We build screw, belt and index-table axes for a large machine-tool maker that reopens our prices every year.
We need an AC servo motor with a holding brake and an absolute encoder to drive them.

1. Rating: 1 kW at 3000 rpm, 3.18 N m continuous, 9.55 N m for 3 s, and up to 5000 rpm.
2. It runs on our present drive: three-phase, 230 V class, 5.83 A continuous, 17.5 A for 3 s. The cabinet also gives 24 V ±10 % for the brake, and 5 V and a 3.6 V cell for the encoder.
3. Mounting: 80 mm square flange, pilot 70 h7 and 3 high, four 6.6 holes on a 90 circle, bolted from behind. Shaft end 19 h6, tip 40 mm from the face, key 6 x 6 x 25.
4. Space: at most 215 mm behind the mounting face and 60 mm above the axis, and no wider than the flange. At most 5 kg.
5. Rotor inertia at most 2 kg cm², for quick indexing.
6. Shaft load: 255 N sideways at the middle of the shaft end, 98 N along it.
7. With power off, the brake holds the rated torque, worn or new, with at most 1.5 degrees of play. It only holds stopped loads.
8. Position: 524,288 steps a turn. Turns are still counted when the mains is off.
9. Continuous duty in air of 40 °C, on an aluminium plate of 250 x 250 x 12 mm, with the winding inside class B (130 °C).
10. IP67 with plugs on, except at the shaft passage.
11. Separate plug-in cables for power, brake and encoder, all on top. Earth connects first.
12. The brake can be replaced from behind, with the motor still bolted on and the winding untouched.
13. 6,000 a year, in the middle price class. Expect yearly pressure on cost: use standard wear parts that several suppliers stock, and tooling that later, shorter motors on the same flange can share.

# The design

Stations are in mm, measured rearward from the mounting face.

**Torque inside an 80 mm square**

1. **A slim rotor, 40 across with 72 of magnet.** Rated torque asks a shear stress in the gap of 3.18 / (2π × 0.02² × 0.072) = 18 kPa, and peak torque 53 kPa. As a steel cylinder 40 x 78, the rotor has ½ × 0.77 kg × 0.02² = 1.5 kg cm². A rotor of 46 would need only about 54 of length. For equal torque, though, inertia grows with the diameter squared, to 2.0, which is the limit, and the slots lose 3 mm of depth. Ferrite magnets have about a third of the flux, so the stack would grow to some 216, longer than the whole motor may be. I take neodymium: sixteen arcs on a laminated core, under a glass wrap.

2. **Twelve teeth, eight poles, two staggered magnet rows.** Twelve slots and eight poles cog every 15 degrees. The rows stand half of that apart, 7.5 degrees, so their cogging largely cancels. The second row's core is the same sheet turned over.

3. **Teeth wound singly, then joined.** A closed core with a distributed winding would need coil heads that span a whole pole pitch, 21 mm at the middle of the slots, and cross each other. Here each tooth is a separate segment with open sides for the winder, and its coil head ends 5.2 beyond the stack. Each tooth carries 120 turns of 0.45 wire, with four coils in parallel a phase. At rated current that is 5.83 / 4 / 0.159 mm² = 9.2 A/mm². This is high, so the stator must pass its heat straight into the frame.

**Frame and heat**

4. **An extruded frame between castings.** A one-piece cast body would need a new die for each motor length; an extrusion is sawn shorter. The stator, 74.1 across, is shrunk into a 74 bore against a land. Aluminium outgrows steel by 11.5e-6 × 80 K × 74 = 0.07, so 0.03 of the 0.1 grip is left at 100 °C. A 3 mm dowel in a groove in one segment therefore takes the torque when hot. The hollow corners leave room for the mounting bolts and their key, but thin the wall to 2.1, and to 1.8 in the undercut at the land.

**Shaft and bearings**

5. **A 6204 locates and a 6202 floats.** Their centres are at 8 and 115. The side load at −20 puts 255 × 135 / 107 = 322 N on the front bearing and 67 N on the rear one. A 6204 is rated above 12 kN. Its retainer is screwed on from inside, which needs no holes in the mounting face. Three M3 screws at 0.35 N m pull about 580 N each, against 98 N of thrust. The 6202 slides in a steel sleeve, because a bare aluminium seat would open by about 0.03 when hot and let the ring creep.

**Brake**

6. **The brake sits behind the rear bearing.** Between the bearings it would lengthen their span by about 35, shed dust on the winding, and be out of reach from behind.

7. **Springs clamp a disc on two faces.** Nine springs of 28 N, on friction rings of mean radius 24.5, hold 252 × 2 × 0.0245 × 0.28 = 3.5 N m, at a cautious friction of 0.28. One face would hold half of that and fail. At 0.1 of wear the springs lose 1.5 %, and 3.4 N m remains. Three collars set the new gap of 0.2 and guide the armature.

8. **Play.** The square hub gives 0.57 degrees, the collars 0.38 and the key 0.19: 1.1 to 1.2 in all.

**Position**

9. **Glass disc and optical chip for the angle, ring magnet and Hall latch for the turns.** The released brake leaks flux along the shaft. The ring is therefore neodymium, and the centre bolt is non-magnetic stainless steel.

10. **The encoder hub slides on.** It can only be fitted once the shaft runs in its bearings, and pressing it would load their balls. Bore 8 on a 7.99 tail, clamped by an M4 bolt, avoids that. The disc's 11 bore on a 10.9 seat leaves room to centre it afterwards. A wall and a lip seal keep out brake dust.

**Cables and sealing**

11. A four-layer ring board joins the twelve coils in star. Three leads and an earth wire run to the power socket, with spare length laced round the rear bearing's boss. The earth pin leads by 1.2. The brake leads lie in a pocket of the field cup and end in a keyed plug. Nine encoder wires form a loop, so the cover comes off far enough to unplug them.

12. Three O-rings are squeezed 17 % and the cover gasket 20 %. The socket screws stand in blind holes.

**Making, at 6,000 a year**

- Frame: 6063-T6 extrusion, bored and tapped.
- Flange and brake housing: A356 poured in steel dies, because their solid corners are thicker than our pressure casting takes. Bearing plate and cover: A380 die castings.
- Stator sheets: stamped from M400-50A strip with bonding varnish, 1,728 a motor. Rotor sheets: DC01, since their field is steady; the bore is broached for the press fit.
- Insulators and brake bobbin: moulded PBT-GF30. Encoder mount: moulded PPS-GF40.
- Shaft: C45, turned, with ground seats. Field cup, collars, bearing sleeve, balance rings and encoder hub: turned.
- Armature, brake plate and bearing retainer: stamped. Friction disc: pressed phenolic friction compound. Brake hub: sintered steel.
- Brake springs: coiled from spring steel wire. Connection and encoder boards: etched FR4. Cover gasket: die-cut nitrile sheet.
- Bought: bearings, keys, circlips, other seals, screws, magnets, code disc, sockets.

**Assembly**

1. Stack, insulate and wind each tooth; slide the dovetails together; solder the ring board on.
2. Press in the dowel, shrink the stator in from the rear, and fit the power socket.
3. Build and balance the rotor, press its bearings on, and clamp it in the flange.
4. Fit the bearing plate with its own two screws, then pass the rotor in from the front.
5. Build the brake on the shaft, so that the hub centres the disc before the springs clamp it. Close the housing with four long M4 screws, press the dust seal in and fit the brake socket.
6. Bolt the encoder hub on against the applied brake. Centre and bond the disc, fit the reader, store the zero, and close the cover.

**Check against the brief**

- Torque and current: to be tested. I estimate 3.4 N m at 5.83 A and 9.6 at 17.5 A with hot magnets. The peak has almost no margin, so saturation must be worked out before release.
- 5000 rpm: to be tested; about 200 V between lines when cold.
- Mounting sizes: met: pilot 69.98 and 3 high, four 6.6 holes on 90, shaft end 18.995, tip at 40, key 6 x 6 x 25. A straight 5 mm key passes the encoder seat by only about 0.3.
- Space: met without the cable plugs, with 193 behind the face, 51 above the axis and 80 wide, within 215, 60 and 80. The plugs aren't modelled yet; whether they count is still to be asked of the buyer. Mass: about 4 kg estimated, to be weighed.
- Inertia: met, about 1.5 kg cm²; shaft ends, bearing rings and brake parts add under 0.3, against a limit of 2.
- Shaft load: met. The 6204 carries 0.56 × 322 + 2 × (98 + 67) = 510 N with preload, and the shaft's circlip groove bends at 255 × 21 / 673 = 8 MPa.
- Holding torque: to be tested. Worn, the brake gives 3.4 N m at a friction of 0.28, which each disc compound must prove. Play: to be tested; under 1.2 degrees at nominal sizes, to which the hub key's tolerance alone can add 0.3, so the other fits must be held close enough to keep the total within 1.5.
- Brake release: to be tested. Hot and at 21.6 V the coil gives 400 ampere-turns, against an estimated 375 at the wear limit.
- Resolution and turn count: to be tested. The chips aren't in the model yet; the buyer must first name the drive's encoder protocol.
- Winding temperature: to be tested; estimated 123 °C, only 7 below the limit, so the heat path must be calculated first. The encoder board nears 100 °C, so its chips must be 125 °C grades.
- IP67: to be tested, above all at the dowel, whose hole goes through the frame wall and needs a sealant. Nitrile's limit is about 100 °C too, so the seals' compound must be settled. The shrink stress in the 2.1 wall and its 1.8 undercut needs proving too.
- Plug-in cables, earth first: met, with three sockets on top and the earth pin 1.2 longer.
- Brake service: missed in one point, as the brake socket is unscrewed from above. Its cable must plug in there anyway, but the socket must also be lifted 50 mm to free the coil's plug, so I ask the buyer before release whether that will do and there is room for it. If not, a coil plug that parts from behind has to be worked out, which the model doesn't have. The encoder must be centred and zeroed again afterwards.
- Shared tooling and standard wear parts: met for frame, castings, bearings and seals, but missed for the friction disc and the cover gasket, which are our own. Each brake maker's disc fits only his own brake, so before release ours must give way to a complete brake that several makers stock for 80 mm servo motors, with its holding torque when worn, its play and its pull-in proved. It may use up the 22 mm of length to spare but must hold 3.18 N m, and the model that follows still has our own brake. The buyer must also say before release whether a gasket that any cutter can make from stock sheet will do. Price: not costed; a cost sum is due before release.

design.py (build123d, millimetres) builds the pieces and their assembly, and ends with product, the parts list, where each made piece names the folder of its shop programs. Its other words: bodies: what moves as one, the first standing still; joins: how the copies of a body hold; joints: a tree, each at 0 in the pose drawn; stops: copies that meet at the end of a range; springs: their two ends; cables: drawn only; order: each copy with the way it comes from, and how far; show: about six seconds of the product at work; stands: false if it is held, hung or bolted down; mounted: what a wall, door or bench holds; part_of: the larger machine; carries: the load of its use; yearly: how many are made in a year; spec: the ratings, loads, sizes and flows of such a product; drives: what moves each axis; tools: tool points with their payload; tolerances: datums, sizes and fits that matter, by piece. Part 1 of 2:

FILE: design.py
"""AC servo motor with holding brake: 1 kW, 3000 rpm, 80 mm frame, 19-bit absolute encoder.

The pieces are built in the motor's frame: z runs along the shaft from the mounting face to the rear,
y points up, and angles count from +x as seen from behind. A name that ends in _Z is a station on that axis.
"""

from math import cos, radians, sin, tan

from build123d import *


# Body
BODY = 80
ARM = 50  # width of each flat side
HOLLOW_R, EDGE_R = 9, 2  # the corner hollows let a key reach the mounting bolts
FRAME_Z, PLATE_Z, HOUSING_Z, HOUSING_END_Z, END_Z = 10, 120, 124.5, 164.5, 193
TIE_R = 41.5  # all housing screws stand on one circle, as two mirrored pinwheels
FRONT_TIES, REAR_TIES = (30, 120, 210, 300), (60, 150, 240, 330)
DRAFT, SHELL_DRAFT, CORE_DRAFT, ROOT_R = 1, 0.75, 2, 1.5
LEAD_IN = 0.5
CLEAR = {2: 2.4, 3: 3.4, 4: 4.5}  # ISO 273 clearance holes
LOCK_WASHER = {2: (4.4, 2.1, 0.5), 3: (5.6, 3.1, 1), 4: (7, 4.1, 1.2)}  # DIN 127 for M2, DIN 7980 above
COUNTERSINK_D, HEAD_SUNK = 6.8, 0.04  # for ISO 10642, M3

# Spigots and their O-rings
BORE = 74
SPIGOT_D, SPIGOT_L, SPIGOT_INSIDE = 73.96, 5, 67
SEAL_D, SEAL_CORD, GROOVE_W, GROOVE_AT = 71.5, 1.5, 2, 2.3  # a 71 x 1.5 ring, stretched 0.7 % and squeezed 17 %

# Front flange: 70 h7 pilot and four 6.6 holes on a 90 circle, the usual face of 80 mm servo motors
FLANGE_DIAGONAL = 105
PILOT_D, PILOT_L = 69.98, 3
MOUNT_D, MOUNT_R, MOUNTS = 6.6, 45, (45, 135, 225, 315)
POCKET_W, POCKET_DEPTH = 8.6, 6
SHAFT_GAP_D = 20.8
FRONT_BEARING = (20, 47, 14, 28.6)  # 6204: bore, outside, width, inner ring
FRONT_BOSS_D, FLANGE_FLOOR_Z, RELIEF_D, RELIEF_DEPTH = 53, 1, 40, 1.7
RETAINER_D, RETAINER_BORE, RETAINER_T, RETAINER_R, RETAINER_SCREWS = 63, 41, 2, 27, (90, 210, 330)
NIP = 0.15  # the bearing, up to 0.12 under its width, stands proud of its boss, so that the retainer always grips it
RIB_W, RIB_TOP_Z, BOSS_D, RETAINER_THREAD, RETAINER_DRILL = 2.5, 8, 7, 8, 10

# Stator frame
TOP_GROOVE_X, TOP_GROOVE_W, TOP_GROOVE_DEPTH = 17.5, 3, 1.5
SIDE_GROOVE_Y, SIDE_GROOVE_W, SIDE_GROOVE_DEPTH = 19.3, 2.8, 1.2
FLUTES, FLUTE_R = (20, 21, 22), 0.3
TIE_THREAD, TIE_DRILL = 11, 14
LEAD_SLOT = (14, 6)
STOP_D, STOP_L = 72, 7  # a land of the extruded bore is left standing, and the stator is shrunk in against it
STOP_RELIEF = (0.3, 2)  # depth and length of the undercut before the stop
DOWEL_D, DOWEL_L, DOWEL_GRIP, DOWEL_R, DOWEL_Z, DOWEL_ANGLE = 3, 5, 0.02, 35.8, 93, 255  # clocks the stator, and takes its torque when the frame is hot
PLATE_SCREWS, PLATE_THREAD, PLATE_DRILL = (30, 210), 9, 11.5

# Stator: 12 teeth, 120 turns of 0.45 wire on each (a slot takes 134), four coils in parallel a phase, in star
# With the magnets at 105 C it gives 3.4 N m at 5.83 A and 9.6 N m at 17.5 A; cold, it makes 200 V between lines at 5000 rpm
TEETH = range(15, 360, 30)
STACK_Z, STACK_L, SHEET = 25, 72, 0.5
STATOR_D, STATOR_BORE = 74.1, 41  # 0.1 tight in the frame when cold, 0.03 at 100 C
TOOTH_W, SHOE_X, YOKE_X, SLOT_MOUTH = 6.6, 22, 32.6, 2.6
DOVETAIL_AT, DOVETAIL_NECK, DOVETAIL_HEAD, DOVETAIL_L, DOVETAIL_PLAY = 35.8, 0.9, 1.2, 0.8, 0.02
BACK_GROOVE_W, BACK_GROOVE_X = 3.1, 35.6
WALL, SKIRT, CAP = 0.8, 3, 1.5
INNER_CHEEK_T, INNER_CHEEK, OUTER_CHEEK_T, OUTER_CHEEK = 1.3, 4.5, 2, 6
PEG_D, PEG_L, PEG_X, PEG_TIP = 1.2, 3.2, 33.6, 0.8
LINER_T, LINER_OVER, FLAP_OVER, FLAP_LAP = 0.18, 0.5, 3.5, 3.5
COIL_GAP, COIL_BUILD, WIRE_D = 0.42, 3.7, 0.45  # to the middle of the slot; eight layers at most
TERMINAL_W, TERMINAL_L, TERMINAL_X, TERMINAL_Y, TERMINAL_FOOT, TERMINAL_SEAT_D = 0.64, 6.5, 33.5, 2.5, 2, 0.82
WRAP_NOTCH_W, WRAP_NOTCH_Z, WIRE_WRAP_D, WIRE_WRAP_L = 2.4, 4.4, 1.7, 1.2
BOARD_T, RING_BOARD_D, RING_BOARD_BORE, PEG_HOLE = 1.6, 70.2, 45, 1.4
PHASE_PAD_R, PHASE_PADS = 31, {"U": 60, "V": 30, "W": 0}
TERMINAL_HOLE, PHASE_HOLE = 1.2, 1.4

# Rotor: 8 poles in two staggered rows; the core's bore is broached, and it is pressed on, 0.04 tight
POLES, STAGGER = range(0, 360, 45), 7.5
CORE_D, CORE_BORE, MAGNET_T, MAGNET_EDGE, MAGNET_ARC, WRAP_T = 33.6, 21.96, 3, 1.2, 41, 0.2
CORE_RIB_W, CORE_RIB_H, TAB_W, TAB_DEPTH, TAB_PLAY = 1, 0.6, 4, 1.4, 0.1
RING_D, RING_BORE, RING_T = 39, 22.05, 3

# Shaft: 19 h6 end with a DIN 6885 key, 6 x 6
TIP_Z, SHOULDER_Z, OUTPUT_D, CENTRE_D = -40, -4.5, 19, 2.8
CENTRE_PILOT_D, CENTRE_PILOT_L = 1.25, 3  # DIN 332 form A
KEY_W, KEY_L, KEY_SEAT, KEY_SETBACK, KEY_ANGLE = 6, 25, 3.5, 2, 45
COLLAR_D, CORE_SEAT_D, NECK_D, WAIST_D, HUB_SEAT_D, TAIL_D = 26, 22, 19, 14, 12, 8
BEARING_GRIP, KEY_GRIP = 0.01, 0.03  # k5 seats and a P9 keyway
TAIL_SLIP = 0.01  # the encoder hub slides on, so that no press loads the bearings
TAIL_CENTRE_D = 5
REAR_BEARING, REAR_BEARING_Z = (15, 35, 11, 21.4), 109.5  # 6202
HUB_Z, TAIL_Z, TAIL_END_Z, TAIL_THREAD, TAIL_DRILL = 146.5, 166, 172, 9, 12
HUB_KEY_W, HUB_KEY_L, HUB_KEY_SEAT = 4, 10, 2.5  # DIN 6885
HUB_CLIP, FRONT_CLIP = (11.5, 1, 1.8, 3.3, 1.7), (19, 1.2, 2.6, 4, 2)  # DIN 471 for 12 and 20: groove, thickness, back, lug, eye
CLIP_PLAY = 0.1

# Rear bearing plate
REAR_BOSS_D, REAR_BOSS_Z, REAR_SEAT_D, SEAT_END_Z, PLATE_HOLE_D = 43, 109, 38, 122, 24
BUSH_GRIP, BUSH_BORE = 0.07, 35.01  # a steel sleeve, still tight when the plate is hot; it is bored to size once it is pressed in, so that the 6202 floats
WEB_Z, PLATE_BOSS_Z, PLATE_BOSS_D, EARTH_ANGLE = 121, 116, 8, 330
WAVE_D, WAVE_BORE, WAVE_T, WAVE_PRELOAD = 34.4, 29, 0.4, 0.3
LUG_T, LUG_D, LUG_L = 0.6, 6, 9

# Brake: nine springs of 28 N on two faces at a radius of 24.5 hold 3.5 N m at a friction of 0.28, and 4.3 N m at the lining's 0.35
# The collars are ground for a new gap of 0.2 at most (0.15 at least). Release takes 265 ampere-turns at 0.2, and 375 at the wear limit of 0.3; the coil gives 400 at 120 C and 21.6 V
CUP_D, CUP_L, CUP_BORE, CUP_PLAY = 68, 24.5, 21, 0.1
COIL_BORE, COIL_D, COIL_DEPTH = 34, 52.6, 20.5
BRAKE_R, LEAD_ANGLE = 30, 110
SPRINGS, BRAKE_MOUNTS, COLLARS = range(10, 360, 40), (30, 150, 270), (70, 190, 310)
SPRING_D, SPRING_WIRE, SPRING_COILS, SPRING_FREE, SPRING_POCKET_D, SPRING_DEPTH = 5, 0.8, 13, 22.7, 5.5, 16
NOTCH_W, NOTCH_DEPTH, COLLAR_THREAD, COLLAR_DRILL = 5, 4, 11, 13
STOW_W, STOW_FLOOR_R, STOW_L, STOW_R, FLAT_R = 12, 28, 18.5, 3.5, 31.5  # a pocket for the leads' spare length, and a flat on both plates that lets them by
AIR_GAP, ARMATURE_T, DISC_T, BRAKE_PLATE_T, BRAKE_PLATE_BORE = 0.2, 3.8, 3.5, 2.8, 41
SPACER_D, SPACER_BORE, SPACER_PLAY, HEAD_NOTCH_W = 6.5, 3.2, 0.2, 8
STUB_D, STUB_L, STUB_SEAT_D, STUB_SEAT_L, STUB_MOUTH_D, SPACER_LEAD = 4.95, 2, 5, 2.3, 5.4, 0.6
DISC_D, LINING_BORE, DISC_WEB, DISC_BOSS_D, DISC_BOSS_Z, DISC_PLAY = 52, 46, 2.7, 38, 5, 0.1  # square, key and collars leave the braked shaft 1.2 degrees of play
HUB_SQUARE, HUB_CORNER_D, HUB_BOSS_D, HUB_BOSS_L, HUB_L, HUB_BORE = 25, 32, 19.5, 7, 11.5, 12.02
HUB_KEYWAY, HUB_KEYWAY_W, HUB_LAND = 7.8, 4.02, 0.15
BOBBIN_PLAY, BOBBIN_L, BOBBIN_ROOT, WINDING_D, GATE_FLAT = 0.15, 20.2, 1, 51.8, 0.6

# Brake housing, inside
HOUSING_WALL, HOUSING_ROOM_D, HOUSING_SEAT_L, HOUSING_HOLE_D = 4, 71.8, 5.5, 13
PLINTH_D, PLINTH_L = 46, 3  # carries the encoder and its threads outside the wall, clear of the brake hub
ENCODER_PILOT_D, ENCODER_PILOT_L = 31.7, 1.5
DUST_SEAL, DUST_SEAL_Z, DUST_SEAL_GRIP = (12, 19, 3), 162, 0.08
HOUSING_THREAD, HOUSING_DRILL, LEAD_HOLE_D, LEAD_HOLE_DEPTH = 8.2, 9.5, 11, 10
SCREW_RIB_D, SCREW_RIB_Y, SCREW_RIB_Z = 6, 36.5, 150.5

# Encoder: glass disc and reflective chip for the angle, ring magnet and two-axis Hall latch for the turns
CODE_Z, CODE_D, CODE_BORE, CODE_T, CODE_SEAT_D, CODE_TRACK_R = 173, 26, 11, 1, 10.9, 11  # the seat leaves the disc room to be centred
ENCODER_HUB_D, TABLE_D, TABLE_T, ENCODER_HUB_END_Z = 13, 18, 2, 175.5
COUNTER_D, COUNTER_T = 15, 1.5
ENCODER_BOARD_Z, ENCODER_BOARD_D, ENCODER_BOARD_BORE = 176.5, 46, 8.5
ENCODER_R, ENCODER_SCREWS, MOUNT_BORE, MOUNT_WALL = 19.2, (30, 150, 270), 32, 2
PLUG, PLUG_Y, PLUG_PITCH = (14.5, 4.3, 7.3), 15.5, 1.25  # JST GH, 9 ways, mated

# Encoder cover
SEAM, COVER_WALL = 1.2, 2.5
ROOM_D, BAY_W, PAD_D, LOBE_CORE_D = 70.4, 29, 6, 5
HEAD_NOTCH_R, HEAD_NOTCH_Z, SCREW_NOTCH_R, SCREW_NOTCH_Z = 4.2, 171, 3.5, 189
SEAT_Y, SEAT_X, SEAT_L, SEAT_T, SEAT_R = 40.3, 30.5, 18, 5.6, 4
LEDGE, LEDGE_Z = 0.7, 176.5
WINDOW, WINDOW_R, WINDOW_DEPTH = (10.4, 10), 2, 14
GASKET_T, GASKET_W, GASKET_TAB_W, GASKET_TAB_AT = 1.5, 3.4, 6, 6

# Sockets: x and station of the middle, and the places of their two M2 screws
POWER_AT, POWER_SCREWS = (0, 106), ((-11, 0), (11, 0))
POWER_BASE, POWER_EAR_R, POWER_SHROUD = (26, 17, 5), 4.3, (14.4, 6.8, 9.1)
POWER_BLEND, POWER_SLOTS = 1.5, ((5.1, 1.2), (-5.1, 2))  # the slots for the plug's skirt: place and width
POWER_PINS, POWER_PIN_L, EARTH_LEADS_BY = {"U": 4.5, "V": 1.5, "W": -1.5, "PE": -4.5}, 7.4, 1.2
POWER_KEY, POWER_KEY_X, POWER_KEY_TOP = (1.2, 1.2), 3, 8.6  # a rib on one wall, off the middle, lets the plug in one way only
POWER_FLOOR, POWER_TAIL, CRIMP_L, CAVITY_D, BARRIER = 3, 4, 3, 2.1, (0.6, 1.2)  # 3.9 of creepage or more from each contact to the next and to the frame
BRAKE_AT, BRAKE_SCREWS = (-13.5, 146), ((-6.8, -6.8), (6.8, 6.8))
BRAKE_BASE, BRAKE_SHROUD, BRAKE_PINS = (18, 18, 4.3), (8.8, 8, 10.2), (-1.25, 1.25)
BRAKE_SEAT_Y, BRAKE_SEAT_W, BRAKE_SEAT_R = 39.2, 19, 2.5
SIGNAL_AT, SIGNAL_SCREWS = (17.5, 181.5), ((-8, 0), (8, 0))
SIGNAL_BASE, SIGNAL_SHROUD = (24.5, 16, 2.4), (20.5, 11.5, 6)
SIGNAL_PINS = [(0.9 * k, 1 if k % 2 else -1) for k in range(4, -5, -1)]  # contacts 1 to 9
POWER_PIN_D, BRAKE_PIN_D, SIGNAL_PIN_D, PIN_GRIP, BARREL_WALL = 1.5, 1, 0.6, 0.01, 0.15
SLEEVE_L, BRAKE_PLUG, BRAKE_PLUG_KEY, BRAKE_PLUG_PLAY, POST_L = 7, (7.4, 3.8, 6.5), (1.5, 0.8), 0.2, 4.5
THIN_PAD, THICK_PAD, PAD_SQUEEZE = 1.5, 2, 0.2
PAD_W, PAD_GROOVE_W, FOOT_D, SOCKET_FLOOR, TAIL_PLAY = 1.2, 1.6, 3.4, 2, 0.25  # each socket is screwed down on metal, which sets its gasket's squeeze
POWER_GRIP, BRAKE_GRIP, SIGNAL_GRIP, SOCKET_TAIL, PIN_TAIL = 3.5, 2.9, 4.8, 2, 3
SOCKET_HOLES = {"power": (3.1, 3.7), "brake": (4.2, 4.9), "signal": (3.9, 4.6)}  # thread and drill; all blind, so that none passes a seal by

# Worked out
HALF = BODY / 2
FLANGE_END_Z = FRAME_Z + SPIGOT_L
RETAINER_Z = FLANGE_END_Z + NIP
FRONT_BEARING_Z = RETAINER_Z - FRONT_BEARING[2]
RELIEF_Z = FRONT_BEARING_Z - RELIEF_DEPTH
LAYERS, END_LAYERS = round(STACK_L / SHEET), round(SKIRT / SHEET)
STACK_END_Z = STACK_Z + STACK_L
RING_BOARD_Z = STACK_END_Z + OUTER_CHEEK
MAGNETS = [(STACK_Z + row * STACK_L / 2, a + (0.5 - row) * STAGGER) for row in (0, 1) for a in POLES]
CUP_END_Z = HOUSING_Z + CUP_L
ARMATURE_Z = CUP_END_Z + AIR_GAP
DISC_Z = ARMATURE_Z + ARMATURE_T
BRAKE_PLATE_Z = DISC_Z + DISC_T
SPACER_L = BRAKE_PLATE_Z - CUP_END_Z
SPRING_L = SPRING_DEPTH + AIR_GAP
HUB_CLIP_Z = HUB_Z + HUB_L + CLIP_PLAY
PLINTH_Z = HOUSING_END_Z + PLINTH_L
FRONT_CLIP_Z = FRONT_BEARING_Z - FRONT_CLIP[1]
COVER_Z = HOUSING_END_Z + SEAM
PAD_GROOVE = THIN_PAD * (1 - PAD_SQUEEZE)
BRAKE_Y = BRAKE_SEAT_Y + THICK_PAD * (1 - PAD_SQUEEZE)
SECTOR = tan(radians(180 / len(TEETH)))
UP = (Align.CENTER, Align.CENTER, Align.MIN)
DOWN = (Align.CENTER, Align.CENTER, Align.MAX)


def polar(r, angle):
    return r * cos(radians(angle)), r * sin(radians(angle))


def around(r, angles, z=0):
    """Places on a circle, each with its x pointing outward."""
    return [Rot(0, 0, a) * Pos(r, 0, z) for a in angles]


def level(z):
    return Plane.XY.offset(z)


def roof(at, y):
    """A socket's seat on top of the motor: x across, y toward the shaft end, z up."""
    return Plane((at[0], y, at[1]), x_dir=(1, 0, 0), z_dir=(0, 1, 0))


def on_roof(points):
    return [(x, -z) for x, z in points]


def half_section(*corners):
    """The face to revolve, from (diameter, z) corners."""
    with BuildSketch(Plane.XZ, mode=Mode.PRIVATE) as section:
        Polygon(*[(d / 2, z) for d, z in corners], align=None)
    return section.sketch


def body_section():
    """The square with hollow corners that frame, plate, brake housing and cover share."""
    with BuildSketch(mode=Mode.PRIVATE) as section:
        Rectangle(BODY, BODY)
        with GridLocations(ARM + BODY, ARM + BODY, 2, 2):
            RectangleRounded(BODY, BODY, HOLLOW_R, mode=Mode.SUBTRACT)
        fillet([v for v in section.vertices() if max(abs(v.X), abs(v.Y)) > HALF - 0.01], EDGE_R)
    return section.sketch


def spigot_corners(foot, way):
    """Outside of a spigot from its foot to its tip: O-ring groove, then lead-in."""
    near, far = GROOVE_AT - GROOVE_W / 2, GROOVE_AT + GROOVE_W / 2
    steps = [(SPIGOT_D, 0), (SPIGOT_D, near), (SEAL_D, near), (SEAL_D, far), (SPIGOT_D, far), (SPIGOT_D, SPIGOT_L - LEAD_IN), (SPIGOT_D - 2 * LEAD_IN, SPIGOT_L)]
    return [(d, foot + way * z) for d, z in steps]


def draft(height, angle=CORE_DRAFT):
    """What a diameter gains over that height."""
    return 2 * height * tan(radians(angle))


def rim_notches(r, angles, width):
    """Round-ended notches from a circle out through the rim."""
    with BuildSketch(mode=Mode.PRIVATE) as notches:
        with Locations(*around(r + width, angles)):
            SlotCenterToCenter(2 * width, width)
    return notches.sketch


# ---------------------------------------------------------------- housing


def make_front_flange():
    seat_d = FRONT_BEARING[1]
    with BuildPart() as flange:
        with BuildSketch(level(FRAME_Z)):
            Rectangle(BODY, BODY)
            Rectangle(FLANGE_DIAGONAL, FLANGE_DIAGONAL, rotation=45, mode=Mode.INTERSECT)
        extrude(amount=-FRAME_Z, taper=DRAFT)
        revolve(half_section((0, 0), (PILOT_D, 0), (PILOT_D, LEAD_IN - PILOT_L), (PILOT_D - 2 * LEAD_IN, -PILOT_L), (0, -PILOT_L)))
        revolve(half_section((0, FRAME_Z), *spigot_corners(FRAME_Z, 1), (0, FLANGE_END_Z)))
        # Cored out round the bearing boss, with ribs and three screw bosses
        with BuildSketch(level(FLANGE_END_Z)):
            Circle(SPIGOT_INSIDE / 2)
        extrude(amount=FLANGE_FLOOR_Z - FLANGE_END_Z, taper=CORE_DRAFT, mode=Mode.SUBTRACT)
        with BuildSketch(level(FLANGE_END_Z)):
            Circle(FRONT_BOSS_D / 2)
            with Locations(*around(RETAINER_R + BOSS_D / 2, RETAINER_SCREWS)):
                SlotCenterToCenter(BOSS_D, BOSS_D)
            Circle(SPIGOT_INSIDE / 2 + 0.5, mode=Mode.INTERSECT)
        extrude(amount=FLANGE_FLOOR_Z - FLANGE_END_Z, taper=-CORE_DRAFT)
        with BuildSketch(level(RIB_TOP_Z)):
            with Locations(*around((FRONT_BOSS_D + SPIGOT_INSIDE) / 4, [a + turn for a in RETAINER_SCREWS for turn in (40, 80)])):
                Rectangle(10, RIB_W)
        extrude(amount=FLANGE_FLOOR_Z - RIB_TOP_Z, taper=-CORE_DRAFT)
        fillet(flange.edges().filter_by_position(Axis.Z, FLANGE_FLOOR_Z - 0.01, FLANGE_FLOOR_Z + 0.01), ROOT_R)
        # Seat of the 6204, H7, whose floor touches the outer ring only and clears the circlip
        revolve(half_section((0, FLANGE_END_Z), (seat_d + 2 * LEAD_IN, FLANGE_END_Z), (seat_d, FLANGE_END_Z - LEAD_IN), (seat_d, FRONT_BEARING_Z), (RELIEF_D, FRONT_BEARING_Z),
                             (RELIEF_D, RELIEF_Z), (SHAFT_GAP_D, RELIEF_Z), (SHAFT_GAP_D, -PILOT_L), (0, -PILOT_L)), mode=Mode.SUBTRACT)
        with Locations(*around(RETAINER_R, RETAINER_SCREWS, FLANGE_END_Z)):
            Cylinder(1.5, RETAINER_THREAD, align=DOWN, mode=Mode.SUBTRACT)
            Cylinder(1.25, RETAINER_DRILL, align=DOWN, mode=Mode.SUBTRACT)
        # Screw pockets, open to the edges
        tie_x, tie_y = polar(TIE_R, FRONT_TIES[0])
        with BuildSketch(level(POCKET_DEPTH)):
            with PolarLocations(0, 4), Locations((tie_x + POCKET_W / 2, tie_y)):
                SlotCenterToCenter(POCKET_W, POCKET_W - draft(POCKET_DEPTH))
        extrude(amount=-POCKET_DEPTH, taper=-CORE_DRAFT, mode=Mode.SUBTRACT)
        with Locations(*around(TIE_R, FRONT_TIES)):
            Hole(CLEAR[4] / 2)
        with Locations(*around(MOUNT_R, MOUNTS)):
            Hole(MOUNT_D / 2)
    return flange.part


def frame_section():
    """The extrusion's outline: two grooves a side, and fine flutes beside those on top and below."""
    with BuildSketch(mode=Mode.PRIVATE) as section:
        add(body_section())
        with GridLocations(2 * TOP_GROOVE_X, BODY, 2, 2):
            RectangleRounded(TOP_GROOVE_W, 2 * TOP_GROOVE_DEPTH, 0.6, mode=Mode.SUBTRACT)
        with GridLocations(BODY, 2 * SIDE_GROOVE_Y, 2, 2):
            RectangleRounded(2 * SIDE_GROOVE_DEPTH, SIDE_GROOVE_W, 0.9, mode=Mode.SUBTRACT)
        for x in FLUTES:
            with GridLocations(2 * x, BODY, 2, 2):
                Circle(FLUTE_R, mode=Mode.SUBTRACT)
    return section.sketch


def dowel_place(z):
    """At the dowel's inner end, with its z pointing outward."""
    return around(DOWEL_R, [DOWEL_ANGLE], z)[0] * Rot(0, 90, 0)


def make_stator_frame():
    length, stop = PLATE_Z - FRAME_Z, STACK_Z - FRAME_Z
    with BuildPart() as frame:
        extrude(frame_section(), amount=length)
        mouth, relief_d, relief_l = BORE + 2 * LEAD_IN, BORE + 2 * STOP_RELIEF[0], STOP_RELIEF[1]
        revolve(half_section((0, 0), (mouth, 0), (BORE, LEAD_IN), (BORE, stop - STOP_L), (STOP_D, stop - STOP_L), (STOP_D, stop), (relief_d, stop),
                             (relief_d, stop + relief_l / 2), (BORE, stop + relief_l), (BORE, length - LEAD_IN), (mouth, length), (0, length)), mode=Mode.SUBTRACT)
        with Locations(dowel_place(DOWEL_Z - FRAME_Z)):
            Cylinder((DOWEL_D - DOWEL_GRIP) / 2, 2 * DOWEL_L, align=UP, mode=Mode.SUBTRACT)
        with Locations(*around(TIE_R, PLATE_SCREWS, length)):
            Cylinder(1.5, PLATE_THREAD, align=DOWN, mode=Mode.SUBTRACT)
            Cylinder(1.25, PLATE_DRILL, align=DOWN, mode=Mode.SUBTRACT)
        for angles, z, way in ((FRONT_TIES, 0, UP), (REAR_TIES, length, DOWN)):
            with Locations(*around(TIE_R, angles, z)):
                Cylinder(2, TIE_THREAD, align=way, mode=Mode.SUBTRACT)
                Cylinder(1.65, TIE_DRILL, align=way, mode=Mode.SUBTRACT)
        # Lead slot and screw holes under the power socket
        seat = roof((POWER_AT[0], POWER_AT[1] - FRAME_Z), HALF)
        with BuildSketch(seat):
            SlotOverall(*LEAD_SLOT)
        extrude(amount=-HALF / 4, mode=Mode.SUBTRACT)
        with Locations(seat), Locations(*POWER_SCREWS):
            Cylinder(1, SOCKET_HOLES["power"][0], align=DOWN, mode=Mode.SUBTRACT)
            Cylinder(0.8, SOCKET_HOLES["power"][1], align=DOWN, mode=Mode.SUBTRACT)
    return frame.part


def make_bearing_plate():
    """Its origin is on the face that meets the frame."""
    thick, web, boss, seat, pads = (z - PLATE_Z for z in (HOUSING_Z, WEB_Z, REAR_BOSS_Z, SEAT_END_Z, PLATE_BOSS_Z))
    with BuildPart() as plate:
        extrude(body_section(), amount=thick, taper=DRAFT)
        revolve(half_section((0, 0), *spigot_corners(0, -1), (0, -SPIGOT_L)))
        # The rear spigot centres the brake housing outside and the field cup inside
        cup = CUP_D + CUP_PLAY
        revolve(half_section((cup, thick), *spigot_corners(thick, 1), (cup + 2 * LEAD_IN, thick + SPIGOT_L), (cup, thick + SPIGOT_L - LEAD_IN)))
        with BuildSketch(level(-SPIGOT_L)):
            Circle(SPIGOT_INSIDE / 2)
        extrude(amount=SPIGOT_L + web, taper=CORE_DRAFT, mode=Mode.SUBTRACT)
        with BuildSketch(level(boss)):
            Circle(REAR_BOSS_D / 2)
        extrude(amount=web - boss, taper=-CORE_DRAFT)
        # Bosses for the brake's screws and the earth lead, tied in by ribs
        bosses = (*BRAKE_MOUNTS, EARTH_ANGLE)
        with BuildSketch(level(pads)):
            with Locations(*around(BRAKE_R + PLATE_BOSS_D / 2, bosses)):
                SlotCenterToCenter(PLATE_BOSS_D, PLATE_BOSS_D)
            with Locations(*around(BRAKE_R - 1, range(30, 360, 60))):
                Rectangle(18, RIB_W)
            Circle(SEAL_D / 2 - 1, mode=Mode.INTERSECT)
        extrude(amount=web - pads, taper=-CORE_DRAFT)
        fillet(plate.edges().filter_by_position(Axis.Z, web - 0.01, web + 0.01), ROOT_R / 2)
        # Seat of the bearing sleeve, H7; the wave washer lies on its floor
        revolve(half_section((0, boss), (REAR_SEAT_D + 2 * LEAD_IN, boss), (REAR_SEAT_D, boss + LEAD_IN), (REAR_SEAT_D, seat), (PLATE_HOLE_D, seat), (PLATE_HOLE_D, thick), (0, thick)), mode=Mode.SUBTRACT)
        with Locations(*around(BRAKE_R, BRAKE_MOUNTS)):
            Hole(2)
        with Locations(*around(BRAKE_R, [EARTH_ANGLE])):
            Hole(1.5)
        with Locations(*around(TIE_R, REAR_TIES)):
            Hole(CLEAR[4] / 2)
        # Two screws of its own, hidden under the brake housing, clock it and hold it against the wave washer
        with Locations(*around(TIE_R, PLATE_SCREWS, thick)):
            CounterSinkHole(CLEAR[3] / 2, COUNTERSINK_D / 2, counter_sink_angle=90)
    return plate.part


def make_bearing_sleeve():
    """The 6202 floats in it. Its origin is at the mouth; the inner chamfer at the far end is the boring tool's run-out."""
    outside, length = REAR_SEAT_D + BUSH_GRIP, SEAT_END_Z - REAR_BOSS_Z
    with BuildPart() as sleeve:
        revolve(half_section((BUSH_BORE + 2 * LEAD_IN, 0), (outside, 0), (outside, length - LEAD_IN), (outside - 2 * LEAD_IN, length), (BUSH_BORE + 2 * LEAD_IN, length),
                             (BUSH_BORE, length - LEAD_IN), (BUSH_BORE, LEAD_IN)))
    return sleeve.part


def housing_shell():
    """The brake housing as it is cast: a cup, open to the front, whose rear wall parts the brake from the encoder."""
    length = HOUSING_END_Z - HOUSING_Z
    floor = length - HOUSING_WALL
    with BuildPart() as shell:
        extrude(body_section(), amount=length, taper=SHELL_DRAFT)
        with BuildPart(mode=Mode.SUBTRACT) as room:
            with BuildSketch():
                Circle(HOUSING_ROOM_D / 2)
            extrude(amount=floor, taper=1.5)
            fillet(room.edges().sort_by(Axis.Z)[-1], ROOT_R)
            # A rib keeps the inner screw hole of the brake socket blind
            with BuildSketch(level(SCREW_RIB_Z - HOUSING_Z)):
                with Locations((BRAKE_AT[0] + BRAKE_SCREWS[1][0], SCREW_RIB_Y)):
                    Circle(SCREW_RIB_D / 2)
            extrude(amount=HOUSING_END_Z - SCREW_RIB_Z, taper=-DRAFT, mode=Mode.SUBTRACT)
    return shell.part


def make_brake_housing():
    length, plinth, seal = (z - HOUSING_Z for z in (HOUSING_END_Z, PLINTH_Z, DUST_SEAL_Z))
    tip, seal_d = plinth + ENCODER_PILOT_L, DUST_SEAL[1]
    with BuildPart() as housing:
        add(housing_shell())
        revolve(half_section((0, length), (PLINTH_D, length), (PLINTH_D, plinth), (ENCODER_PILOT_D, plinth), (ENCODER_PILOT_D, tip - LEAD_IN), (ENCODER_PILOT_D - 2 * LEAD_IN, tip), (0, tip)))
        revolve(half_section((0, seal), (seal_d, seal), (seal_d, tip - LEAD_IN), (seal_d + 2 * LEAD_IN, tip), (0, tip)), mode=Mode.SUBTRACT)
        revolve(half_section((0, 0), (BORE + 2 * LEAD_IN, 0), (BORE, LEAD_IN), (BORE, HOUSING_SEAT_L), (0, HOUSING_SEAT_L)), mode=Mode.SUBTRACT)
        Hole(HOUSING_HOLE_D / 2)
        with Locations(*around(TIE_R, REAR_TIES)):
            Hole(CLEAR[4] / 2)
        with Locations(*around(ENCODER_R, ENCODER_SCREWS)):
            Hole(1.5)
        with Locations(*around(TIE_R, FRONT_TIES, length)):
            Cylinder(1.5, HOUSING_THREAD, align=DOWN, mode=Mode.SUBTRACT)
            Cylinder(1.25, HOUSING_DRILL, align=DOWN, mode=Mode.SUBTRACT)
        # Milled seat, lead hole and screw holes under the brake socket
        seat = roof((BRAKE_AT[0], BRAKE_AT[1] - HOUSING_Z), BRAKE_SEAT_Y)
        with BuildSketch(seat):
            RectangleRounded(BRAKE_SEAT_W, BRAKE_SEAT_W, BRAKE_SEAT_R)
        extrude(amount=THICK_PAD, mode=Mode.SUBTRACT)
        with Locations(seat):
            Cylinder(LEAD_HOLE_D / 2, LEAD_HOLE_DEPTH, align=DOWN, mode=Mode.SUBTRACT)
            with Locations(*on_roof(BRAKE_SCREWS)):
                Cylinder(1, SOCKET_HOLES["brake"][0], align=DOWN, mode=Mode.SUBTRACT)
                Cylinder(0.8, SOCKET_HOLES["brake"][1], align=DOWN, mode=Mode.SUBTRACT)
    return housing.part


def make_dust_seal():
    """A rubber-covered steel case with one greased lip, which points away from the brake and is drawn 0.1 into the shaft."""
    shaft, seat, width = DUST_SEAL
    outside, lip = seat + DUST_SEAL_GRIP, shaft - 0.2
    with BuildPart() as seal:
        revolve(half_section((shaft + 1.5, 0), (outside - 0.6, 0), (outside, 0.3), (outside, width), (seat - 2, width), (seat - 2, 0.9), (shaft + 2.2, 0.9),
                             (shaft + 0.8, width - 0.4), (lip, width - 0.6)))
    return seal.part


SIGNAL_ROOF = roof((SIGNAL_AT[0], SIGNAL_AT[1] - COVER_Z), SEAT_Y)


def cover_room(grown=0):
    """The cover's inside at its rim: round, with a bay in each flat side but the top, which carries the socket."""
    reach, half = HALF - COVER_WALL + grown, BAY_W / 2 + grown
    with BuildSketch(mode=Mode.PRIVATE) as room:
        Circle(ROOM_D / 2 + grown)
        RectangleRounded(2 * reach, 2 * half, 2.5 + grown)
        with Locations((0, -reach / 2)):
            RectangleRounded(2 * half, reach, 2.5 + grown)
    return room.sketch


def corner_notches(angles, r):
    """Takes the corner off four lobes, round a screw."""
    x, y = polar(TIE_R, angles[0])
    with BuildSketch(mode=Mode.PRIVATE) as notches:
        with PolarLocations(0, 4), Locations((x - r + HOLLOW_R, y - r + HOLLOW_R)):
            RectangleRounded(2 * HOLLOW_R, 2 * HOLLOW_R, r)
    return notches.sketch


def cover_seat():
    """The encoder socket's seat: a pad on half of the top, which runs out over the corner hollow."""
    length, middle = END_Z - COVER_Z, SIGNAL_AT[1] - COVER_Z
    with BuildPart(mode=Mode.PRIVATE) as seat:
        with BuildSketch(level(middle - SEAT_L / 2)):
            with Locations((SEAT_X, SEAT_Y - SEAT_T)):
                Rectangle(SEAT_X - SIGNAL_AT[0], 2 * SEAT_T, align=(Align.MAX, Align.MIN))
        extrude(amount=SEAT_L, taper=DRAFT)
        fillet([e for e in seat.edges() if e.center().X > SEAT_X - 1 and abs(e.tangent_at().Y) > 0.9], SEAT_R)
        with BuildSketch():
            with Locations((0, HALF - EDGE_R)):
                Rectangle(ARM / 2 - 0.5, 2 * SEAT_T, align=(Align.MIN, Align.MIN))
        extrude(amount=length, taper=SHELL_DRAFT)
        split(bisect_by=roof((0, 0), SEAT_Y), keep=Keep.BOTTOM)
    return seat.part


def hollow_relief():
    """Ahead of the seat the corner hollow is a little deeper, and ends at a ledge."""
    side, top = ARM / 2 - LEDGE, SEAT_Y - SEAT_T + 0.3
    with BuildPart(mode=Mode.PRIVATE) as relief:
        with BuildSketch() as corner:
            with Locations((side, side)):
                Rectangle(ARM / 2, top - side, align=Align.MIN)
            fillet(corner.vertices().sort_by_distance((0, 0, 0))[0], HOLLOW_R)
        extrude(amount=LEDGE_Z - COVER_Z, taper=DRAFT)
    return relief.part


def cover_shell():
    """The encoder cover as it is cast; its origin is in the plane of the rim."""
    length = END_Z - COVER_Z
    with BuildPart() as cover:
        extrude(body_section(), amount=length, taper=SHELL_DRAFT)
        add(cover_seat())
        add(hollow_relief(), mode=Mode.SUBTRACT)
        with BuildPart(mode=Mode.SUBTRACT) as room:
            extrude(cover_room(), amount=length - COVER_WALL, taper=CORE_DRAFT)
            fillet(room.edges().group_by(Axis.Z)[-1], ROOT_R / 2)
        # Notches: at the rim for the heads of the housing screws, at the rear for its own
        with BuildSketch(level(HEAD_NOTCH_Z - COVER_Z)):
            add(corner_notches(REAR_TIES, HEAD_NOTCH_R))
        extrude(amount=COVER_Z - HEAD_NOTCH_Z, taper=-CORE_DRAFT, mode=Mode.SUBTRACT)
        with BuildSketch(level(SCREW_NOTCH_Z - COVER_Z)):
            add(corner_notches(FRONT_TIES, SCREW_NOTCH_R))
        extrude(amount=END_Z - SCREW_NOTCH_Z, taper=-CORE_DRAFT, mode=Mode.SUBTRACT)
        # Pads under the screws limit the gasket's squeeze
        with BuildSketch():
            with Locations(*around(TIE_R, FRONT_TIES)):
                Circle(PAD_D / 2)
        extrude(amount=-SEAM, taper=5)
        # The lobes behind the housing screws are cored, but for the one that carries the socket
        with BuildSketch(level(HEAD_NOTCH_Z - COVER_Z)):
            with Locations(*around(TIE_R, REAR_TIES[1:])):
                Circle(LOBE_CORE_D / 2)
        extrude(amount=END_Z - HEAD_NOTCH_Z - COVER_WALL, taper=CORE_DRAFT, mode=Mode.SUBTRACT)
        with BuildSketch(SIGNAL_ROOF):
            RectangleRounded(*WINDOW, WINDOW_R)
        extrude(amount=-WINDOW_DEPTH, taper=CORE_DRAFT, mode=Mode.SUBTRACT)
    return cover.part


def make_encoder_cover():
    with BuildPart() as cover:
        add(cover_shell())
        with Locations(*around(TIE_R, FRONT_TIES)):
            Hole(CLEAR[3] / 2)
        with Locations(SIGNAL_ROOF), Locations(*SIGNAL_SCREWS):
            Cylinder(1, SOCKET_HOLES["signal"][0], align=DOWN, mode=Mode.SUBTRACT)
            Cylinder(0.8, SOCKET_HOLES["signal"][1], align=DOWN, mode=Mode.SUBTRACT)
    return cover.part


def make_cover_gasket():
    with BuildPart() as gasket:
        with BuildSketch():
            add(cover_room(GASKET_W / 2))
            with PolarLocations(0, 2), Locations((HALF - GASKET_W / 2 - 0.1, GASKET_TAB_AT)):
                RectangleRounded(GASKET_W, GASKET_TAB_W, 0.5)
            add(cover_room(-GASKET_W / 2), mode=Mode.SUBTRACT)
        extrude(amount=GASKET_T)
    return gasket.part


def make_bearing_retainer():
    """Its bore passes over the rotor. The screws, set to 0.35 N m, are flush, to keep their distance from the coils."""
    with BuildPart() as retainer:
        Cylinder(RETAINER_D / 2, RETAINER_T, align=UP)
        Hole(RETAINER_BORE / 2)
        with Locations(*around(RETAINER_R, RETAINER_SCREWS, RETAINER_T)):
            CounterSinkHole(CLEAR[3] / 2, COUNTERSINK_D / 2, counter_sink_angle=90)
    return retainer.part


# ---------------------------------------------------------------- stator


def slot_side(inset, gap=COIL_GAP):
    """The room for one side of a coil: that far inside the iron, and that far short of the middle of the slot."""
    near, far, flank = SHOE_X + inset, YOKE_X - inset, TOOTH_W / 2 + inset
    return [(near, flank), (far, flank), (far, far * SECTOR - gap), (near, near * SECTOR - gap)]


def paper_flap(gap, start, end):
    """One thickness of slot paper along the coil's open side."""
    return [(start, start * SECTOR - gap), (end, end * SECTOR - gap), (end, end * SECTOR - gap + LINER_T), (start, start * SECTOR - gap + LINER_T)]


def segment_sheet(recess):
    """One tooth with its piece of yoke, dovetailed to the next. The groove in its back holds it for winding, and one takes the frame's dowel."""
    side, shoe, yoke, flank = 180 / len(TEETH), SHOE_X - recess, YOKE_X + recess, TOOTH_W / 2 - recess
    with BuildSketch(mode=Mode.PRIVATE) as sheet:
        Circle(STATOR_D / 2)
        Circle(STATOR_BORE / 2, mode=Mode.SUBTRACT)
        half = [(SHOE_X - 3, (SHOE_X - 3) * SECTOR - SLOT_MOUTH / 2), (shoe, shoe * SECTOR - SLOT_MOUTH / 2), (shoe, flank), (yoke, flank), (yoke, yoke * SECTOR), (HALF, HALF * SECTOR)]
        Polygon(*[(x, -y) for x, y in half], *reversed(half), align=None, mode=Mode.INTERSECT)
        for angle, play, mode in ((side, 0, Mode.ADD), (-side, DOVETAIL_PLAY, Mode.SUBTRACT)):
            neck, head, deep = DOVETAIL_NECK / 2 + play, DOVETAIL_HEAD / 2 + play, DOVETAIL_L + play
            with Locations(*around(DOVETAIL_AT, [angle])):
                Polygon((-neck, -deep), (neck, -deep), (neck, 0), (head, deep), (-head, deep), (-neck, 0), align=None, mode=mode)
        with Locations((BACK_GROOVE_X, 0)):
            RectangleRounded(BACK_GROOVE_W, BACK_GROOVE_W, 0.3, align=(Align.MIN, Align.CENTER), mode=Mode.SUBTRACT)
    return sheet.sketch


def make_stator_lamination():
    with BuildPart() as lamination:
        extrude(segment_sheet(0), amount=SHEET)
    return lamination.part


def make_end_lamination():
    """Six at each end of a stack have a wider slot, so that the insulator's skirts lie flush with the iron between them."""
    with BuildPart() as lamination:
        extrude(segment_sheet(WALL), amount=SHEET)
    return lamination.part


def make_tooth_insulator():
    """Sits on one end of a tooth: a cap between two cheeks, and two skirts that reach into the slots. The outer cheek carries two terminal pins, and a pointed peg that pilots the board."""
    _, _, (_, wide), (_, narrow) = slot_side(0)
    with BuildPart() as insulator:
        with BuildSketch():
            with Locations(((SHOE_X + YOKE_X) / 2, 0)):
                Rectangle(YOKE_X - SHOE_X + WALL, TOOTH_W)
        extrude(amount=CAP)
        fillet(insulator.edges().filter_by(Axis.X).group_by(Axis.Z)[-1], WALL)
        with BuildSketch():
            with Locations((SHOE_X - INNER_CHEEK_T / 2, 0)):
                Rectangle(INNER_CHEEK_T, 2 * narrow)
        extrude(amount=INNER_CHEEK, taper=DRAFT)
        with BuildSketch():
            with Locations((YOKE_X + OUTER_CHEEK_T / 2, 0)):
                Rectangle(OUTER_CHEEK_T, 2 * wide)
        extrude(amount=OUTER_CHEEK, taper=DRAFT)
        with Locations((TERMINAL_X, 0, WRAP_NOTCH_Z)), GridLocations(0, 2 * TERMINAL_Y, 1, 2):
            Box(2 * OUTER_CHEEK_T, WRAP_NOTCH_W, OUTER_CHEEK, align=UP, mode=Mode.SUBTRACT)
            Cylinder(TERMINAL_SEAT_D / 2, WRAP_NOTCH_Z - TERMINAL_FOOT, align=DOWN, mode=Mode.SUBTRACT)
        with Locations((PEG_X, 0, OUTER_CHEEK)):
            Cylinder(PEG_D / 2, PEG_L - PEG_TIP, align=UP)
        with Locations((PEG_X, 0, OUTER_CHEEK + PEG_L - PEG_TIP)):
            Cone(PEG_D / 2, PEG_D / 4, PEG_TIP, align=UP)
        with BuildSketch():
            Polygon(*slot_side(-WALL), align=None)
            Polygon(*slot_side(0, 0), align=None, mode=Mode.SUBTRACT)
            mirror(about=Plane.XZ)
        extrude(amount=SKIRT, dir=(0, 0, -1))
    return insulator.part


def make_slot_liner():
    """Lies on the iron and laps both skirts by their whole length. After winding its two flaps are folded over the coil and over each other;
    the long one runs on past the stack, between the coil heads of two phases."""
    with BuildPart() as liner:
        with BuildSketch():
            Polygon(*slot_side(0, COIL_GAP - LINER_T), align=None)
            Polygon(*slot_side(LINER_T), align=None, mode=Mode.SUBTRACT)
            Polygon(*paper_flap(COIL_GAP - LINER_T, SHOE_X, SHOE_X + FLAP_LAP), align=None)
        extrude(amount=STACK_L / 2 + LINER_OVER, both=True)
        with BuildSketch():
            Polygon(*paper_flap(COIL_GAP, SHOE_X, YOKE_X), align=None)
        extrude(amount=STACK_L / 2 + FLAP_OVER, both=True)
    return liner.part


def make_stator_coil():
    """Wound in layers directly on the paper; its ends are wrapped round the terminal pins. Its origin is in the middle of the stack."""
    (near, flank), (far, _), _, (_, narrow) = slot_side(LINER_T)
    length, knee = STACK_L + 2 * CAP, (flank + COIL_BUILD + COIL_GAP) / SECTOR
    with BuildPart() as coil:
        for x, build in ((near, narrow - flank), (knee, COIL_BUILD), (far, COIL_BUILD)):
            with BuildSketch(Plane.YZ.offset(x)):
                RectangleRounded(2 * (flank + build), length + 2 * build, WALL + build)
        loft(ruled=True)
        with BuildSketch(Plane.YZ):
            RectangleRounded(2 * flank, length, WALL)
        extrude(amount=HALF, mode=Mode.SUBTRACT)
        with Locations((TERMINAL_X, 0, STACK_L / 2 + WRAP_NOTCH_Z)), GridLocations(0, 2 * TERMINAL_Y, 1, 2):
            Cylinder(WIRE_WRAP_D / 2, WIRE_WRAP_L, align=UP)
            with Locations((-1, 0, WIRE_D)):
                Cylinder(WIRE_D / 2, 2, rotation=(0, 90, 0))
            Box(TERMINAL_W, TERMINAL_W, WIRE_WRAP_L, align=UP, mode=Mode.SUBTRACT)
    return coil.part


def make_terminal_pin():
    """Only its corners bite into the round seat, so that it holds without splitting the cheek; they also grip the wire."""
    with BuildPart() as pin:
        Box(TERMINAL_W, TERMINAL_W, TERMINAL_L, align=UP)
        chamfer(pin.edges().filter_by(Plane.XY), TERMINAL_W / 4)
    return pin.part


def make_pin(d, length, tip):
    """A plain pin with a lead-in at each end."""
    with BuildPart() as pin:
        Cylinder(d / 2, length, align=UP)
        chamfer(pin.edges().filter_by(GeomType.CIRCLE), tip)
    return pin.part


def make_connection_board():
    """Four copper rings, one a layer: U, V, W and the star point."""
    with BuildPart() as board:
        with BuildSketch():
            Circle(RING_BOARD_D / 2)
            Circle(RING_BOARD_BORE / 2, mode=Mode.SUBTRACT)
            with Locations(*around(0, TEETH)):
                with Locations((PEG_X, 0)):
                    Circle(PEG_HOLE / 2, mode=Mode.SUBTRACT)
                with Locations((TERMINAL_X, TERMINAL_Y), (TERMINAL_X, -TERMINAL_Y)):
                    Circle(TERMINAL_HOLE / 2, mode=Mode.SUBTRACT)
            with Locations(*around(PHASE_PAD_R, PHASE_PADS.values())):
                Circle(PHASE_HOLE / 2, mode=Mode.SUBTRACT)
        extrude(amount=BOARD_T)
    return board.part

# ---------------------------------------------------------------- rotor

# The shaft's steps from the tip: diameter, and the station where it ends
SHAFT_STEPS = [(OUTPUT_D - 0.005, SHOULDER_Z), (FRONT_BEARING[0] + BEARING_GRIP, RETAINER_Z), (COLLAR_D, STACK_Z - RING_T), (CORE_SEAT_D, STACK_END_Z + RING_T),
               (NECK_D, REAR_BEARING_Z), (REAR_BEARING[0] + BEARING_GRIP, REAR_BEARING_Z + REAR_BEARING[2] + LEAD_IN), (WAIST_D, HUB_Z), (HUB_SEAT_D, TAIL_Z), (TAIL_D - TAIL_SLIP, TAIL_END_Z)]
SHAFT_CHAMFER = 0.3
CLIP_GROOVES = [(FRONT_CLIP[0], FRONT_CLIP_Z - CLIP_PLAY, FRONT_BEARING_Z), (HUB_CLIP[0], HUB_CLIP_Z, HUB_CLIP_Z + HUB_CLIP[1] + CLIP_PLAY)]
TAB_GROOVE = (STACK_Z - LEAD_IN, STACK_END_Z + RING_T + LEAD_IN)


def shaft_corners(stock=lambda step: 0):
    """The shaft's outline. Each outer corner is broken as a lead-in, and a small step is a cone; stock is added to a step's diameter."""
    sizes = [0, *(d for d, _ in SHAFT_STEPS), 0]
    corners, start = [], TIP_Z
    for step, (d, end) in enumerate(SHAFT_STEPS):
        for z, way, other in ((start, 1, sizes[step]), (end, -1, sizes[step + 2])):
            rise, grown = (d - other) / 2, d + stock(step)
            if rise > 1.2 * LEAD_IN:
                corners += [(d - 2 * SHAFT_CHAMFER, z), (grown, z + way * (SHAFT_CHAMFER + stock(step) / 2))][::way]
            else:
                corners.append((grown, z + way * (rise + stock(step) / 2 if rise > 0 else 0)))
        start = end
    return corners


def centre_depth(d):
    """Of a 60 degree centre hole."""
    return d / 2 / tan(radians(30))


def key_seat(r, z):
    """The floor of a keyway on the shaft's +x side, with its x along the shaft."""
    return Plane((r, 0, z), x_dir=(0, 0, 1), z_dir=(1, 0, 0))


def make_shaft():
    with BuildPart() as shaft:
        revolve(half_section((0, TIP_Z), *shaft_corners(), (0, TAIL_END_Z)))
        revolve(half_section((0, TIP_Z), (CENTRE_D, TIP_Z), (0, TIP_Z + centre_depth(CENTRE_D))), mode=Mode.SUBTRACT)
        with Locations((0, 0, TIP_Z)):
            Cylinder(CENTRE_PILOT_D / 2, CENTRE_PILOT_L, align=UP, mode=Mode.SUBTRACT)
        with BuildSketch(key_seat(OUTPUT_D / 2 - KEY_SEAT, TIP_Z)):
            SlotOverall(2 * (KEY_L + KEY_SETBACK), KEY_W - KEY_GRIP)
        # Groove for the tabs of the rotor laminations
        with BuildSketch(key_seat(CORE_SEAT_D / 2 - TAB_DEPTH, sum(TAB_GROOVE) / 2)):
            SlotCenterToCenter(TAB_GROOVE[1] - TAB_GROOVE[0], TAB_W + TAB_PLAY)
        with BuildSketch(key_seat(HUB_SEAT_D / 2 - HUB_KEY_SEAT, HUB_Z + HUB_L / 2)):
            SlotOverall(HUB_KEY_L, HUB_KEY_W)
        extrude(amount=KEY_W, mode=Mode.SUBTRACT)
        for floor, start, end in CLIP_GROOVES:
            revolve(half_section((floor, start), (COLLAR_D, start), (COLLAR_D, end), (floor, end)), mode=Mode.SUBTRACT)
        revolve(half_section((0, TAIL_END_Z), (TAIL_CENTRE_D, TAIL_END_Z), (0, TAIL_END_Z - centre_depth(TAIL_CENTRE_D))), mode=Mode.SUBTRACT)
        with Locations((0, 0, TAIL_END_Z)):
            Cylinder(2, TAIL_THREAD, align=DOWN, mode=Mode.SUBTRACT)
            Cylinder(1.65, TAIL_DRILL, align=DOWN, mode=Mode.SUBTRACT)
    return shaft.part


def make_rotor_lamination(bore=CORE_BORE):
    """The ribs between the magnets stand half the stagger off the tab: the second row is the same sheet turned over."""
    with BuildPart() as lamination:
        with BuildSketch():
            Circle(CORE_D / 2)
            with Locations(*around(CORE_D / 2, [a + 180 / len(POLES) + STAGGER / 2 for a in POLES])):
                Rectangle(2 * CORE_RIB_H, CORE_RIB_W)
            Circle(bore / 2, mode=Mode.SUBTRACT)
            with Locations((CORE_SEAT_D / 2, 0)):
                RectangleRounded(2 * (TAB_DEPTH - 0.1), TAB_W, 0.4)
        extrude(amount=SHEET)
    return lamination.part


def make_magnet():
    """Arched, so that the field is nearly a sine."""
    r, side = CORE_D / 2, MAGNET_ARC / 2
    with BuildPart() as magnet:
        with BuildSketch():
            with BuildLine():
                ThreePointArc(polar(r, -side), (r, 0), polar(r, side))
                Line(polar(r, side), polar(r + MAGNET_EDGE, side))
                ThreePointArc(polar(r + MAGNET_EDGE, side), (r + MAGNET_T, 0), polar(r + MAGNET_EDGE, -side))
                Line(polar(r + MAGNET_EDGE, -side), polar(r, -side))
            make_face()
        extrude(amount=STACK_L / 2, dir=(0, 0, 1))
    return magnet.part


def make_ring(outside, inside, length):
    with BuildPart() as ring:
        Cylinder(outside / 2, length, align=UP)
        Hole(inside / 2)
    return ring.part


def make_balance_ring():
    """The rotor is balanced by drilling its face: a hole of 4 at a radius of 16 takes off 5 g mm, and four take off 17. They differ on each rotor and are left out."""
    with BuildPart() as ring:
        Cylinder(RING_D / 2, RING_T, align=UP)
        Hole(RING_BORE / 2)
        chamfer(ring.edges().filter_by(GeomType.CIRCLE).group_by(Axis.Z)[0], SHAFT_CHAMFER)
    return ring.part


def make_output_key():
    """DIN 6885 form AB: the inner end is round."""
    with BuildPart() as key:
        with BuildSketch():
            SlotOverall(2 * KEY_L, KEY_W)
            split(bisect_by=Plane.YZ)
        extrude(amount=KEY_W)
        chamfer(key.edges().filter_by(Plane.XY), 0.3)
    return key.part


def make_hub_key():
    with BuildPart() as key:
        with BuildSketch():
            SlotOverall(HUB_KEY_L, HUB_KEY_W)
        extrude(amount=HUB_KEY_W)
        chamfer(key.edges().filter_by(Plane.XY), 0.2)
    return key.part


def ball_track(bore, outside):
    """Radius of the ball circle, and of a ball."""
    return (bore + outside) / 4, 0.145 * (outside - bore)


def make_inner_ring(bore, outside, width, shoulder):
    track, ball = ball_track(bore, outside)
    with BuildPart() as ring:
        add(make_ring(shoulder, bore, width))
        chamfer(ring.edges().filter_by(GeomType.CIRCLE).group_by(SortBy.RADIUS)[0], LEAD_IN)
        with Locations((0, 0, width / 2)):
            Torus(track, ball + 0.02, mode=Mode.SUBTRACT)
    return ring.part


def make_outer_ring(bore, outside, width, shoulder):
    track, ball = ball_track(bore, outside)
    land, lip, sunk, seal = outside + bore - shoulder, shoulder + 0.3, 0.3, 1.2
    with BuildPart() as ring:
        front = [(land, seal), (lip, seal), (lip, sunk), (land + 1, sunk), (land + 1, 0), (outside - 2 * LEAD_IN, 0), (outside, LEAD_IN)]
        revolve(half_section(*front, *[(d, width - z) for d, z in reversed(front)]))
        with Locations((0, 0, width / 2)):
            Torus(track, ball)
    return ring.part


def make_wave_washer():
    """Three waves, 3 high when free, which press with 67 N as fitted; drawn only a little higher than its gap."""
    rise = SEAT_END_Z - REAR_BEARING_Z - REAR_BEARING[2] + WAVE_PRELOAD - WAVE_T
    with BuildPart() as washer:
        for start in range(0, 360, 60):
            for a in range(start, start + 61, 10):
                with BuildSketch(Rot(0, 0, a) * Plane.XZ.location):
                    with Locations(((WAVE_D + WAVE_BORE) / 4, WAVE_T / 2 + rise * sin(radians(1.5 * a)) ** 2)):
                        Rectangle((WAVE_D - WAVE_BORE) / 2, WAVE_T)
            loft(ruled=True)
    return washer.part


# ---------------------------------------------------------------- brake


def make_field_cup():
    floor = CUP_L - COIL_DEPTH
    with BuildPart() as cup:
        revolve(half_section((CUP_BORE, 0), (CUP_D - 2 * LEAD_IN, 0), (CUP_D, LEAD_IN), (CUP_D, CUP_L), (COIL_D, CUP_L), (COIL_D, floor), (COIL_BORE, floor), (COIL_BORE, CUP_L), (CUP_BORE, CUP_L)))
        with Locations(*around(BRAKE_R, SPRINGS, CUP_L)):
            Hole(SPRING_POCKET_D / 2, SPRING_DEPTH)
        with Locations(*around(BRAKE_R, BRAKE_MOUNTS)):
            Hole(CLEAR[4] / 2)
        with Locations(*around(BRAKE_R, COLLARS, CUP_L)):
            Hole(1.5, COLLAR_THREAD)
            Hole(1.25, COLLAR_DRILL)
            CounterSinkHole(STUB_SEAT_D / 2, STUB_MOUTH_D / 2, STUB_SEAT_L, counter_sink_angle=90)
        with Locations(*around(BRAKE_R, [LEAD_ANGLE], CUP_L)):
            Box(2 * NOTCH_W, NOTCH_W, NOTCH_DEPTH, align=DOWN, mode=Mode.SUBTRACT)
        with BuildSketch(level(CUP_L)):
            with Locations(*around(STOW_FLOOR_R + STOW_W / 2, [LEAD_ANGLE])):
                RectangleRounded(STOW_W, STOW_W, STOW_R)
        extrude(amount=-STOW_L, mode=Mode.SUBTRACT)
    return cup.part


def make_brake_bobbin():
    """A flat on the rims sinks the gate, so that its vestige stays clear of the field cup."""
    bore, rim = COIL_BORE + 2 * BOBBIN_PLAY, COIL_D - 2 * BOBBIN_PLAY
    core = bore + 2 * BOBBIN_ROOT
    with BuildPart() as bobbin:
        lower = [(bore + draft(BOBBIN_L / 2, SHELL_DRAFT), 0), (rim, 0), (rim, WALL), (core, BOBBIN_ROOT)]
        revolve(half_section((bore, BOBBIN_L / 2), *lower, *[(d, BOBBIN_L - z) for d, z in reversed(lower)]))
        with Locations((0, rim / 2 - GATE_FLAT)):
            Box(rim, rim, BOBBIN_L, align=(Align.CENTER, Align.MIN, Align.MIN), mode=Mode.SUBTRACT)
    return bobbin.part


def make_brake_coil():
    """1470 turns of 0.28 wire in 26 layers: 57 ohms, 10 W at 24 V."""
    return make_ring(WINDING_D, COIL_BORE + 2 * (BOBBIN_PLAY + BOBBIN_ROOT), BOBBIN_L - 2 * BOBBIN_ROOT)


def make_brake_spring():
    return make_ring(SPRING_D, SPRING_D - 2 * SPRING_WIRE, SPRING_L)


def brake_outline():
    """Of armature and brake plate."""
    with BuildSketch(mode=Mode.PRIVATE) as shape:
        Circle(CUP_D / 2)
        with Locations(*around(FLAT_R, [LEAD_ANGLE])):
            Rectangle(CUP_D, CUP_D, align=(Align.MIN, Align.CENTER), mode=Mode.SUBTRACT)
    return shape.sketch


def make_armature():
    """Slides on the three collars, which take its torque."""
    with BuildPart() as armature:
        with BuildSketch():
            add(brake_outline())
            Circle(CUP_BORE / 2, mode=Mode.SUBTRACT)
            add(rim_notches(BRAKE_R, COLLARS, SPACER_D + SPACER_PLAY), mode=Mode.SUBTRACT)
            add(rim_notches(BRAKE_R, BRAKE_MOUNTS, HEAD_NOTCH_W), mode=Mode.SUBTRACT)
        extrude(amount=ARMATURE_T)
    return armature.part


def hub_square(play):
    with BuildSketch(mode=Mode.PRIVATE) as square:
        Rectangle(HUB_SQUARE + play, HUB_SQUARE + play)
        Circle((HUB_CORNER_D + play) / 2, mode=Mode.INTERSECT)
    return square.sketch


def make_friction_disc(play=DISC_PLAY):
    """Only its outer ring rubs. A boss lengthens the square, which has a lead-in on the side that meets the hub."""
    step = (DISC_T - DISC_WEB) / 2
    with BuildPart() as disc:
        revolve(half_section((0, step), (LINING_BORE - 1, step), (LINING_BORE, 0), (DISC_D, 0), (DISC_D - draft(DISC_T, DRAFT), DISC_T), (LINING_BORE, DISC_T), (LINING_BORE - 1, DISC_T - step),
                             (DISC_BOSS_D + 1, DISC_T - step), (DISC_BOSS_D, DISC_BOSS_Z), (0, DISC_BOSS_Z)))
        extrude(hub_square(play), amount=DISC_BOSS_Z, mode=Mode.SUBTRACT)
        with BuildSketch(level(step)):
            add(hub_square(DISC_PLAY + 2 * SHAFT_CHAMFER))
        extrude(amount=LEAD_IN, taper=45, mode=Mode.SUBTRACT)
    return disc.part


def make_brake_plate():
    with BuildPart() as plate:
        with BuildSketch():
            add(brake_outline())
            Circle(BRAKE_PLATE_BORE / 2, mode=Mode.SUBTRACT)
            add(rim_notches(BRAKE_R, BRAKE_MOUNTS, HEAD_NOTCH_W), mode=Mode.SUBTRACT)
        extrude(amount=BRAKE_PLATE_T)
        with Locations(*around(BRAKE_R, COLLARS, BRAKE_PLATE_T)):
            CounterSinkHole(CLEAR[3] / 2, COUNTERSINK_D / 2, counter_sink_angle=90)
    return plate.part
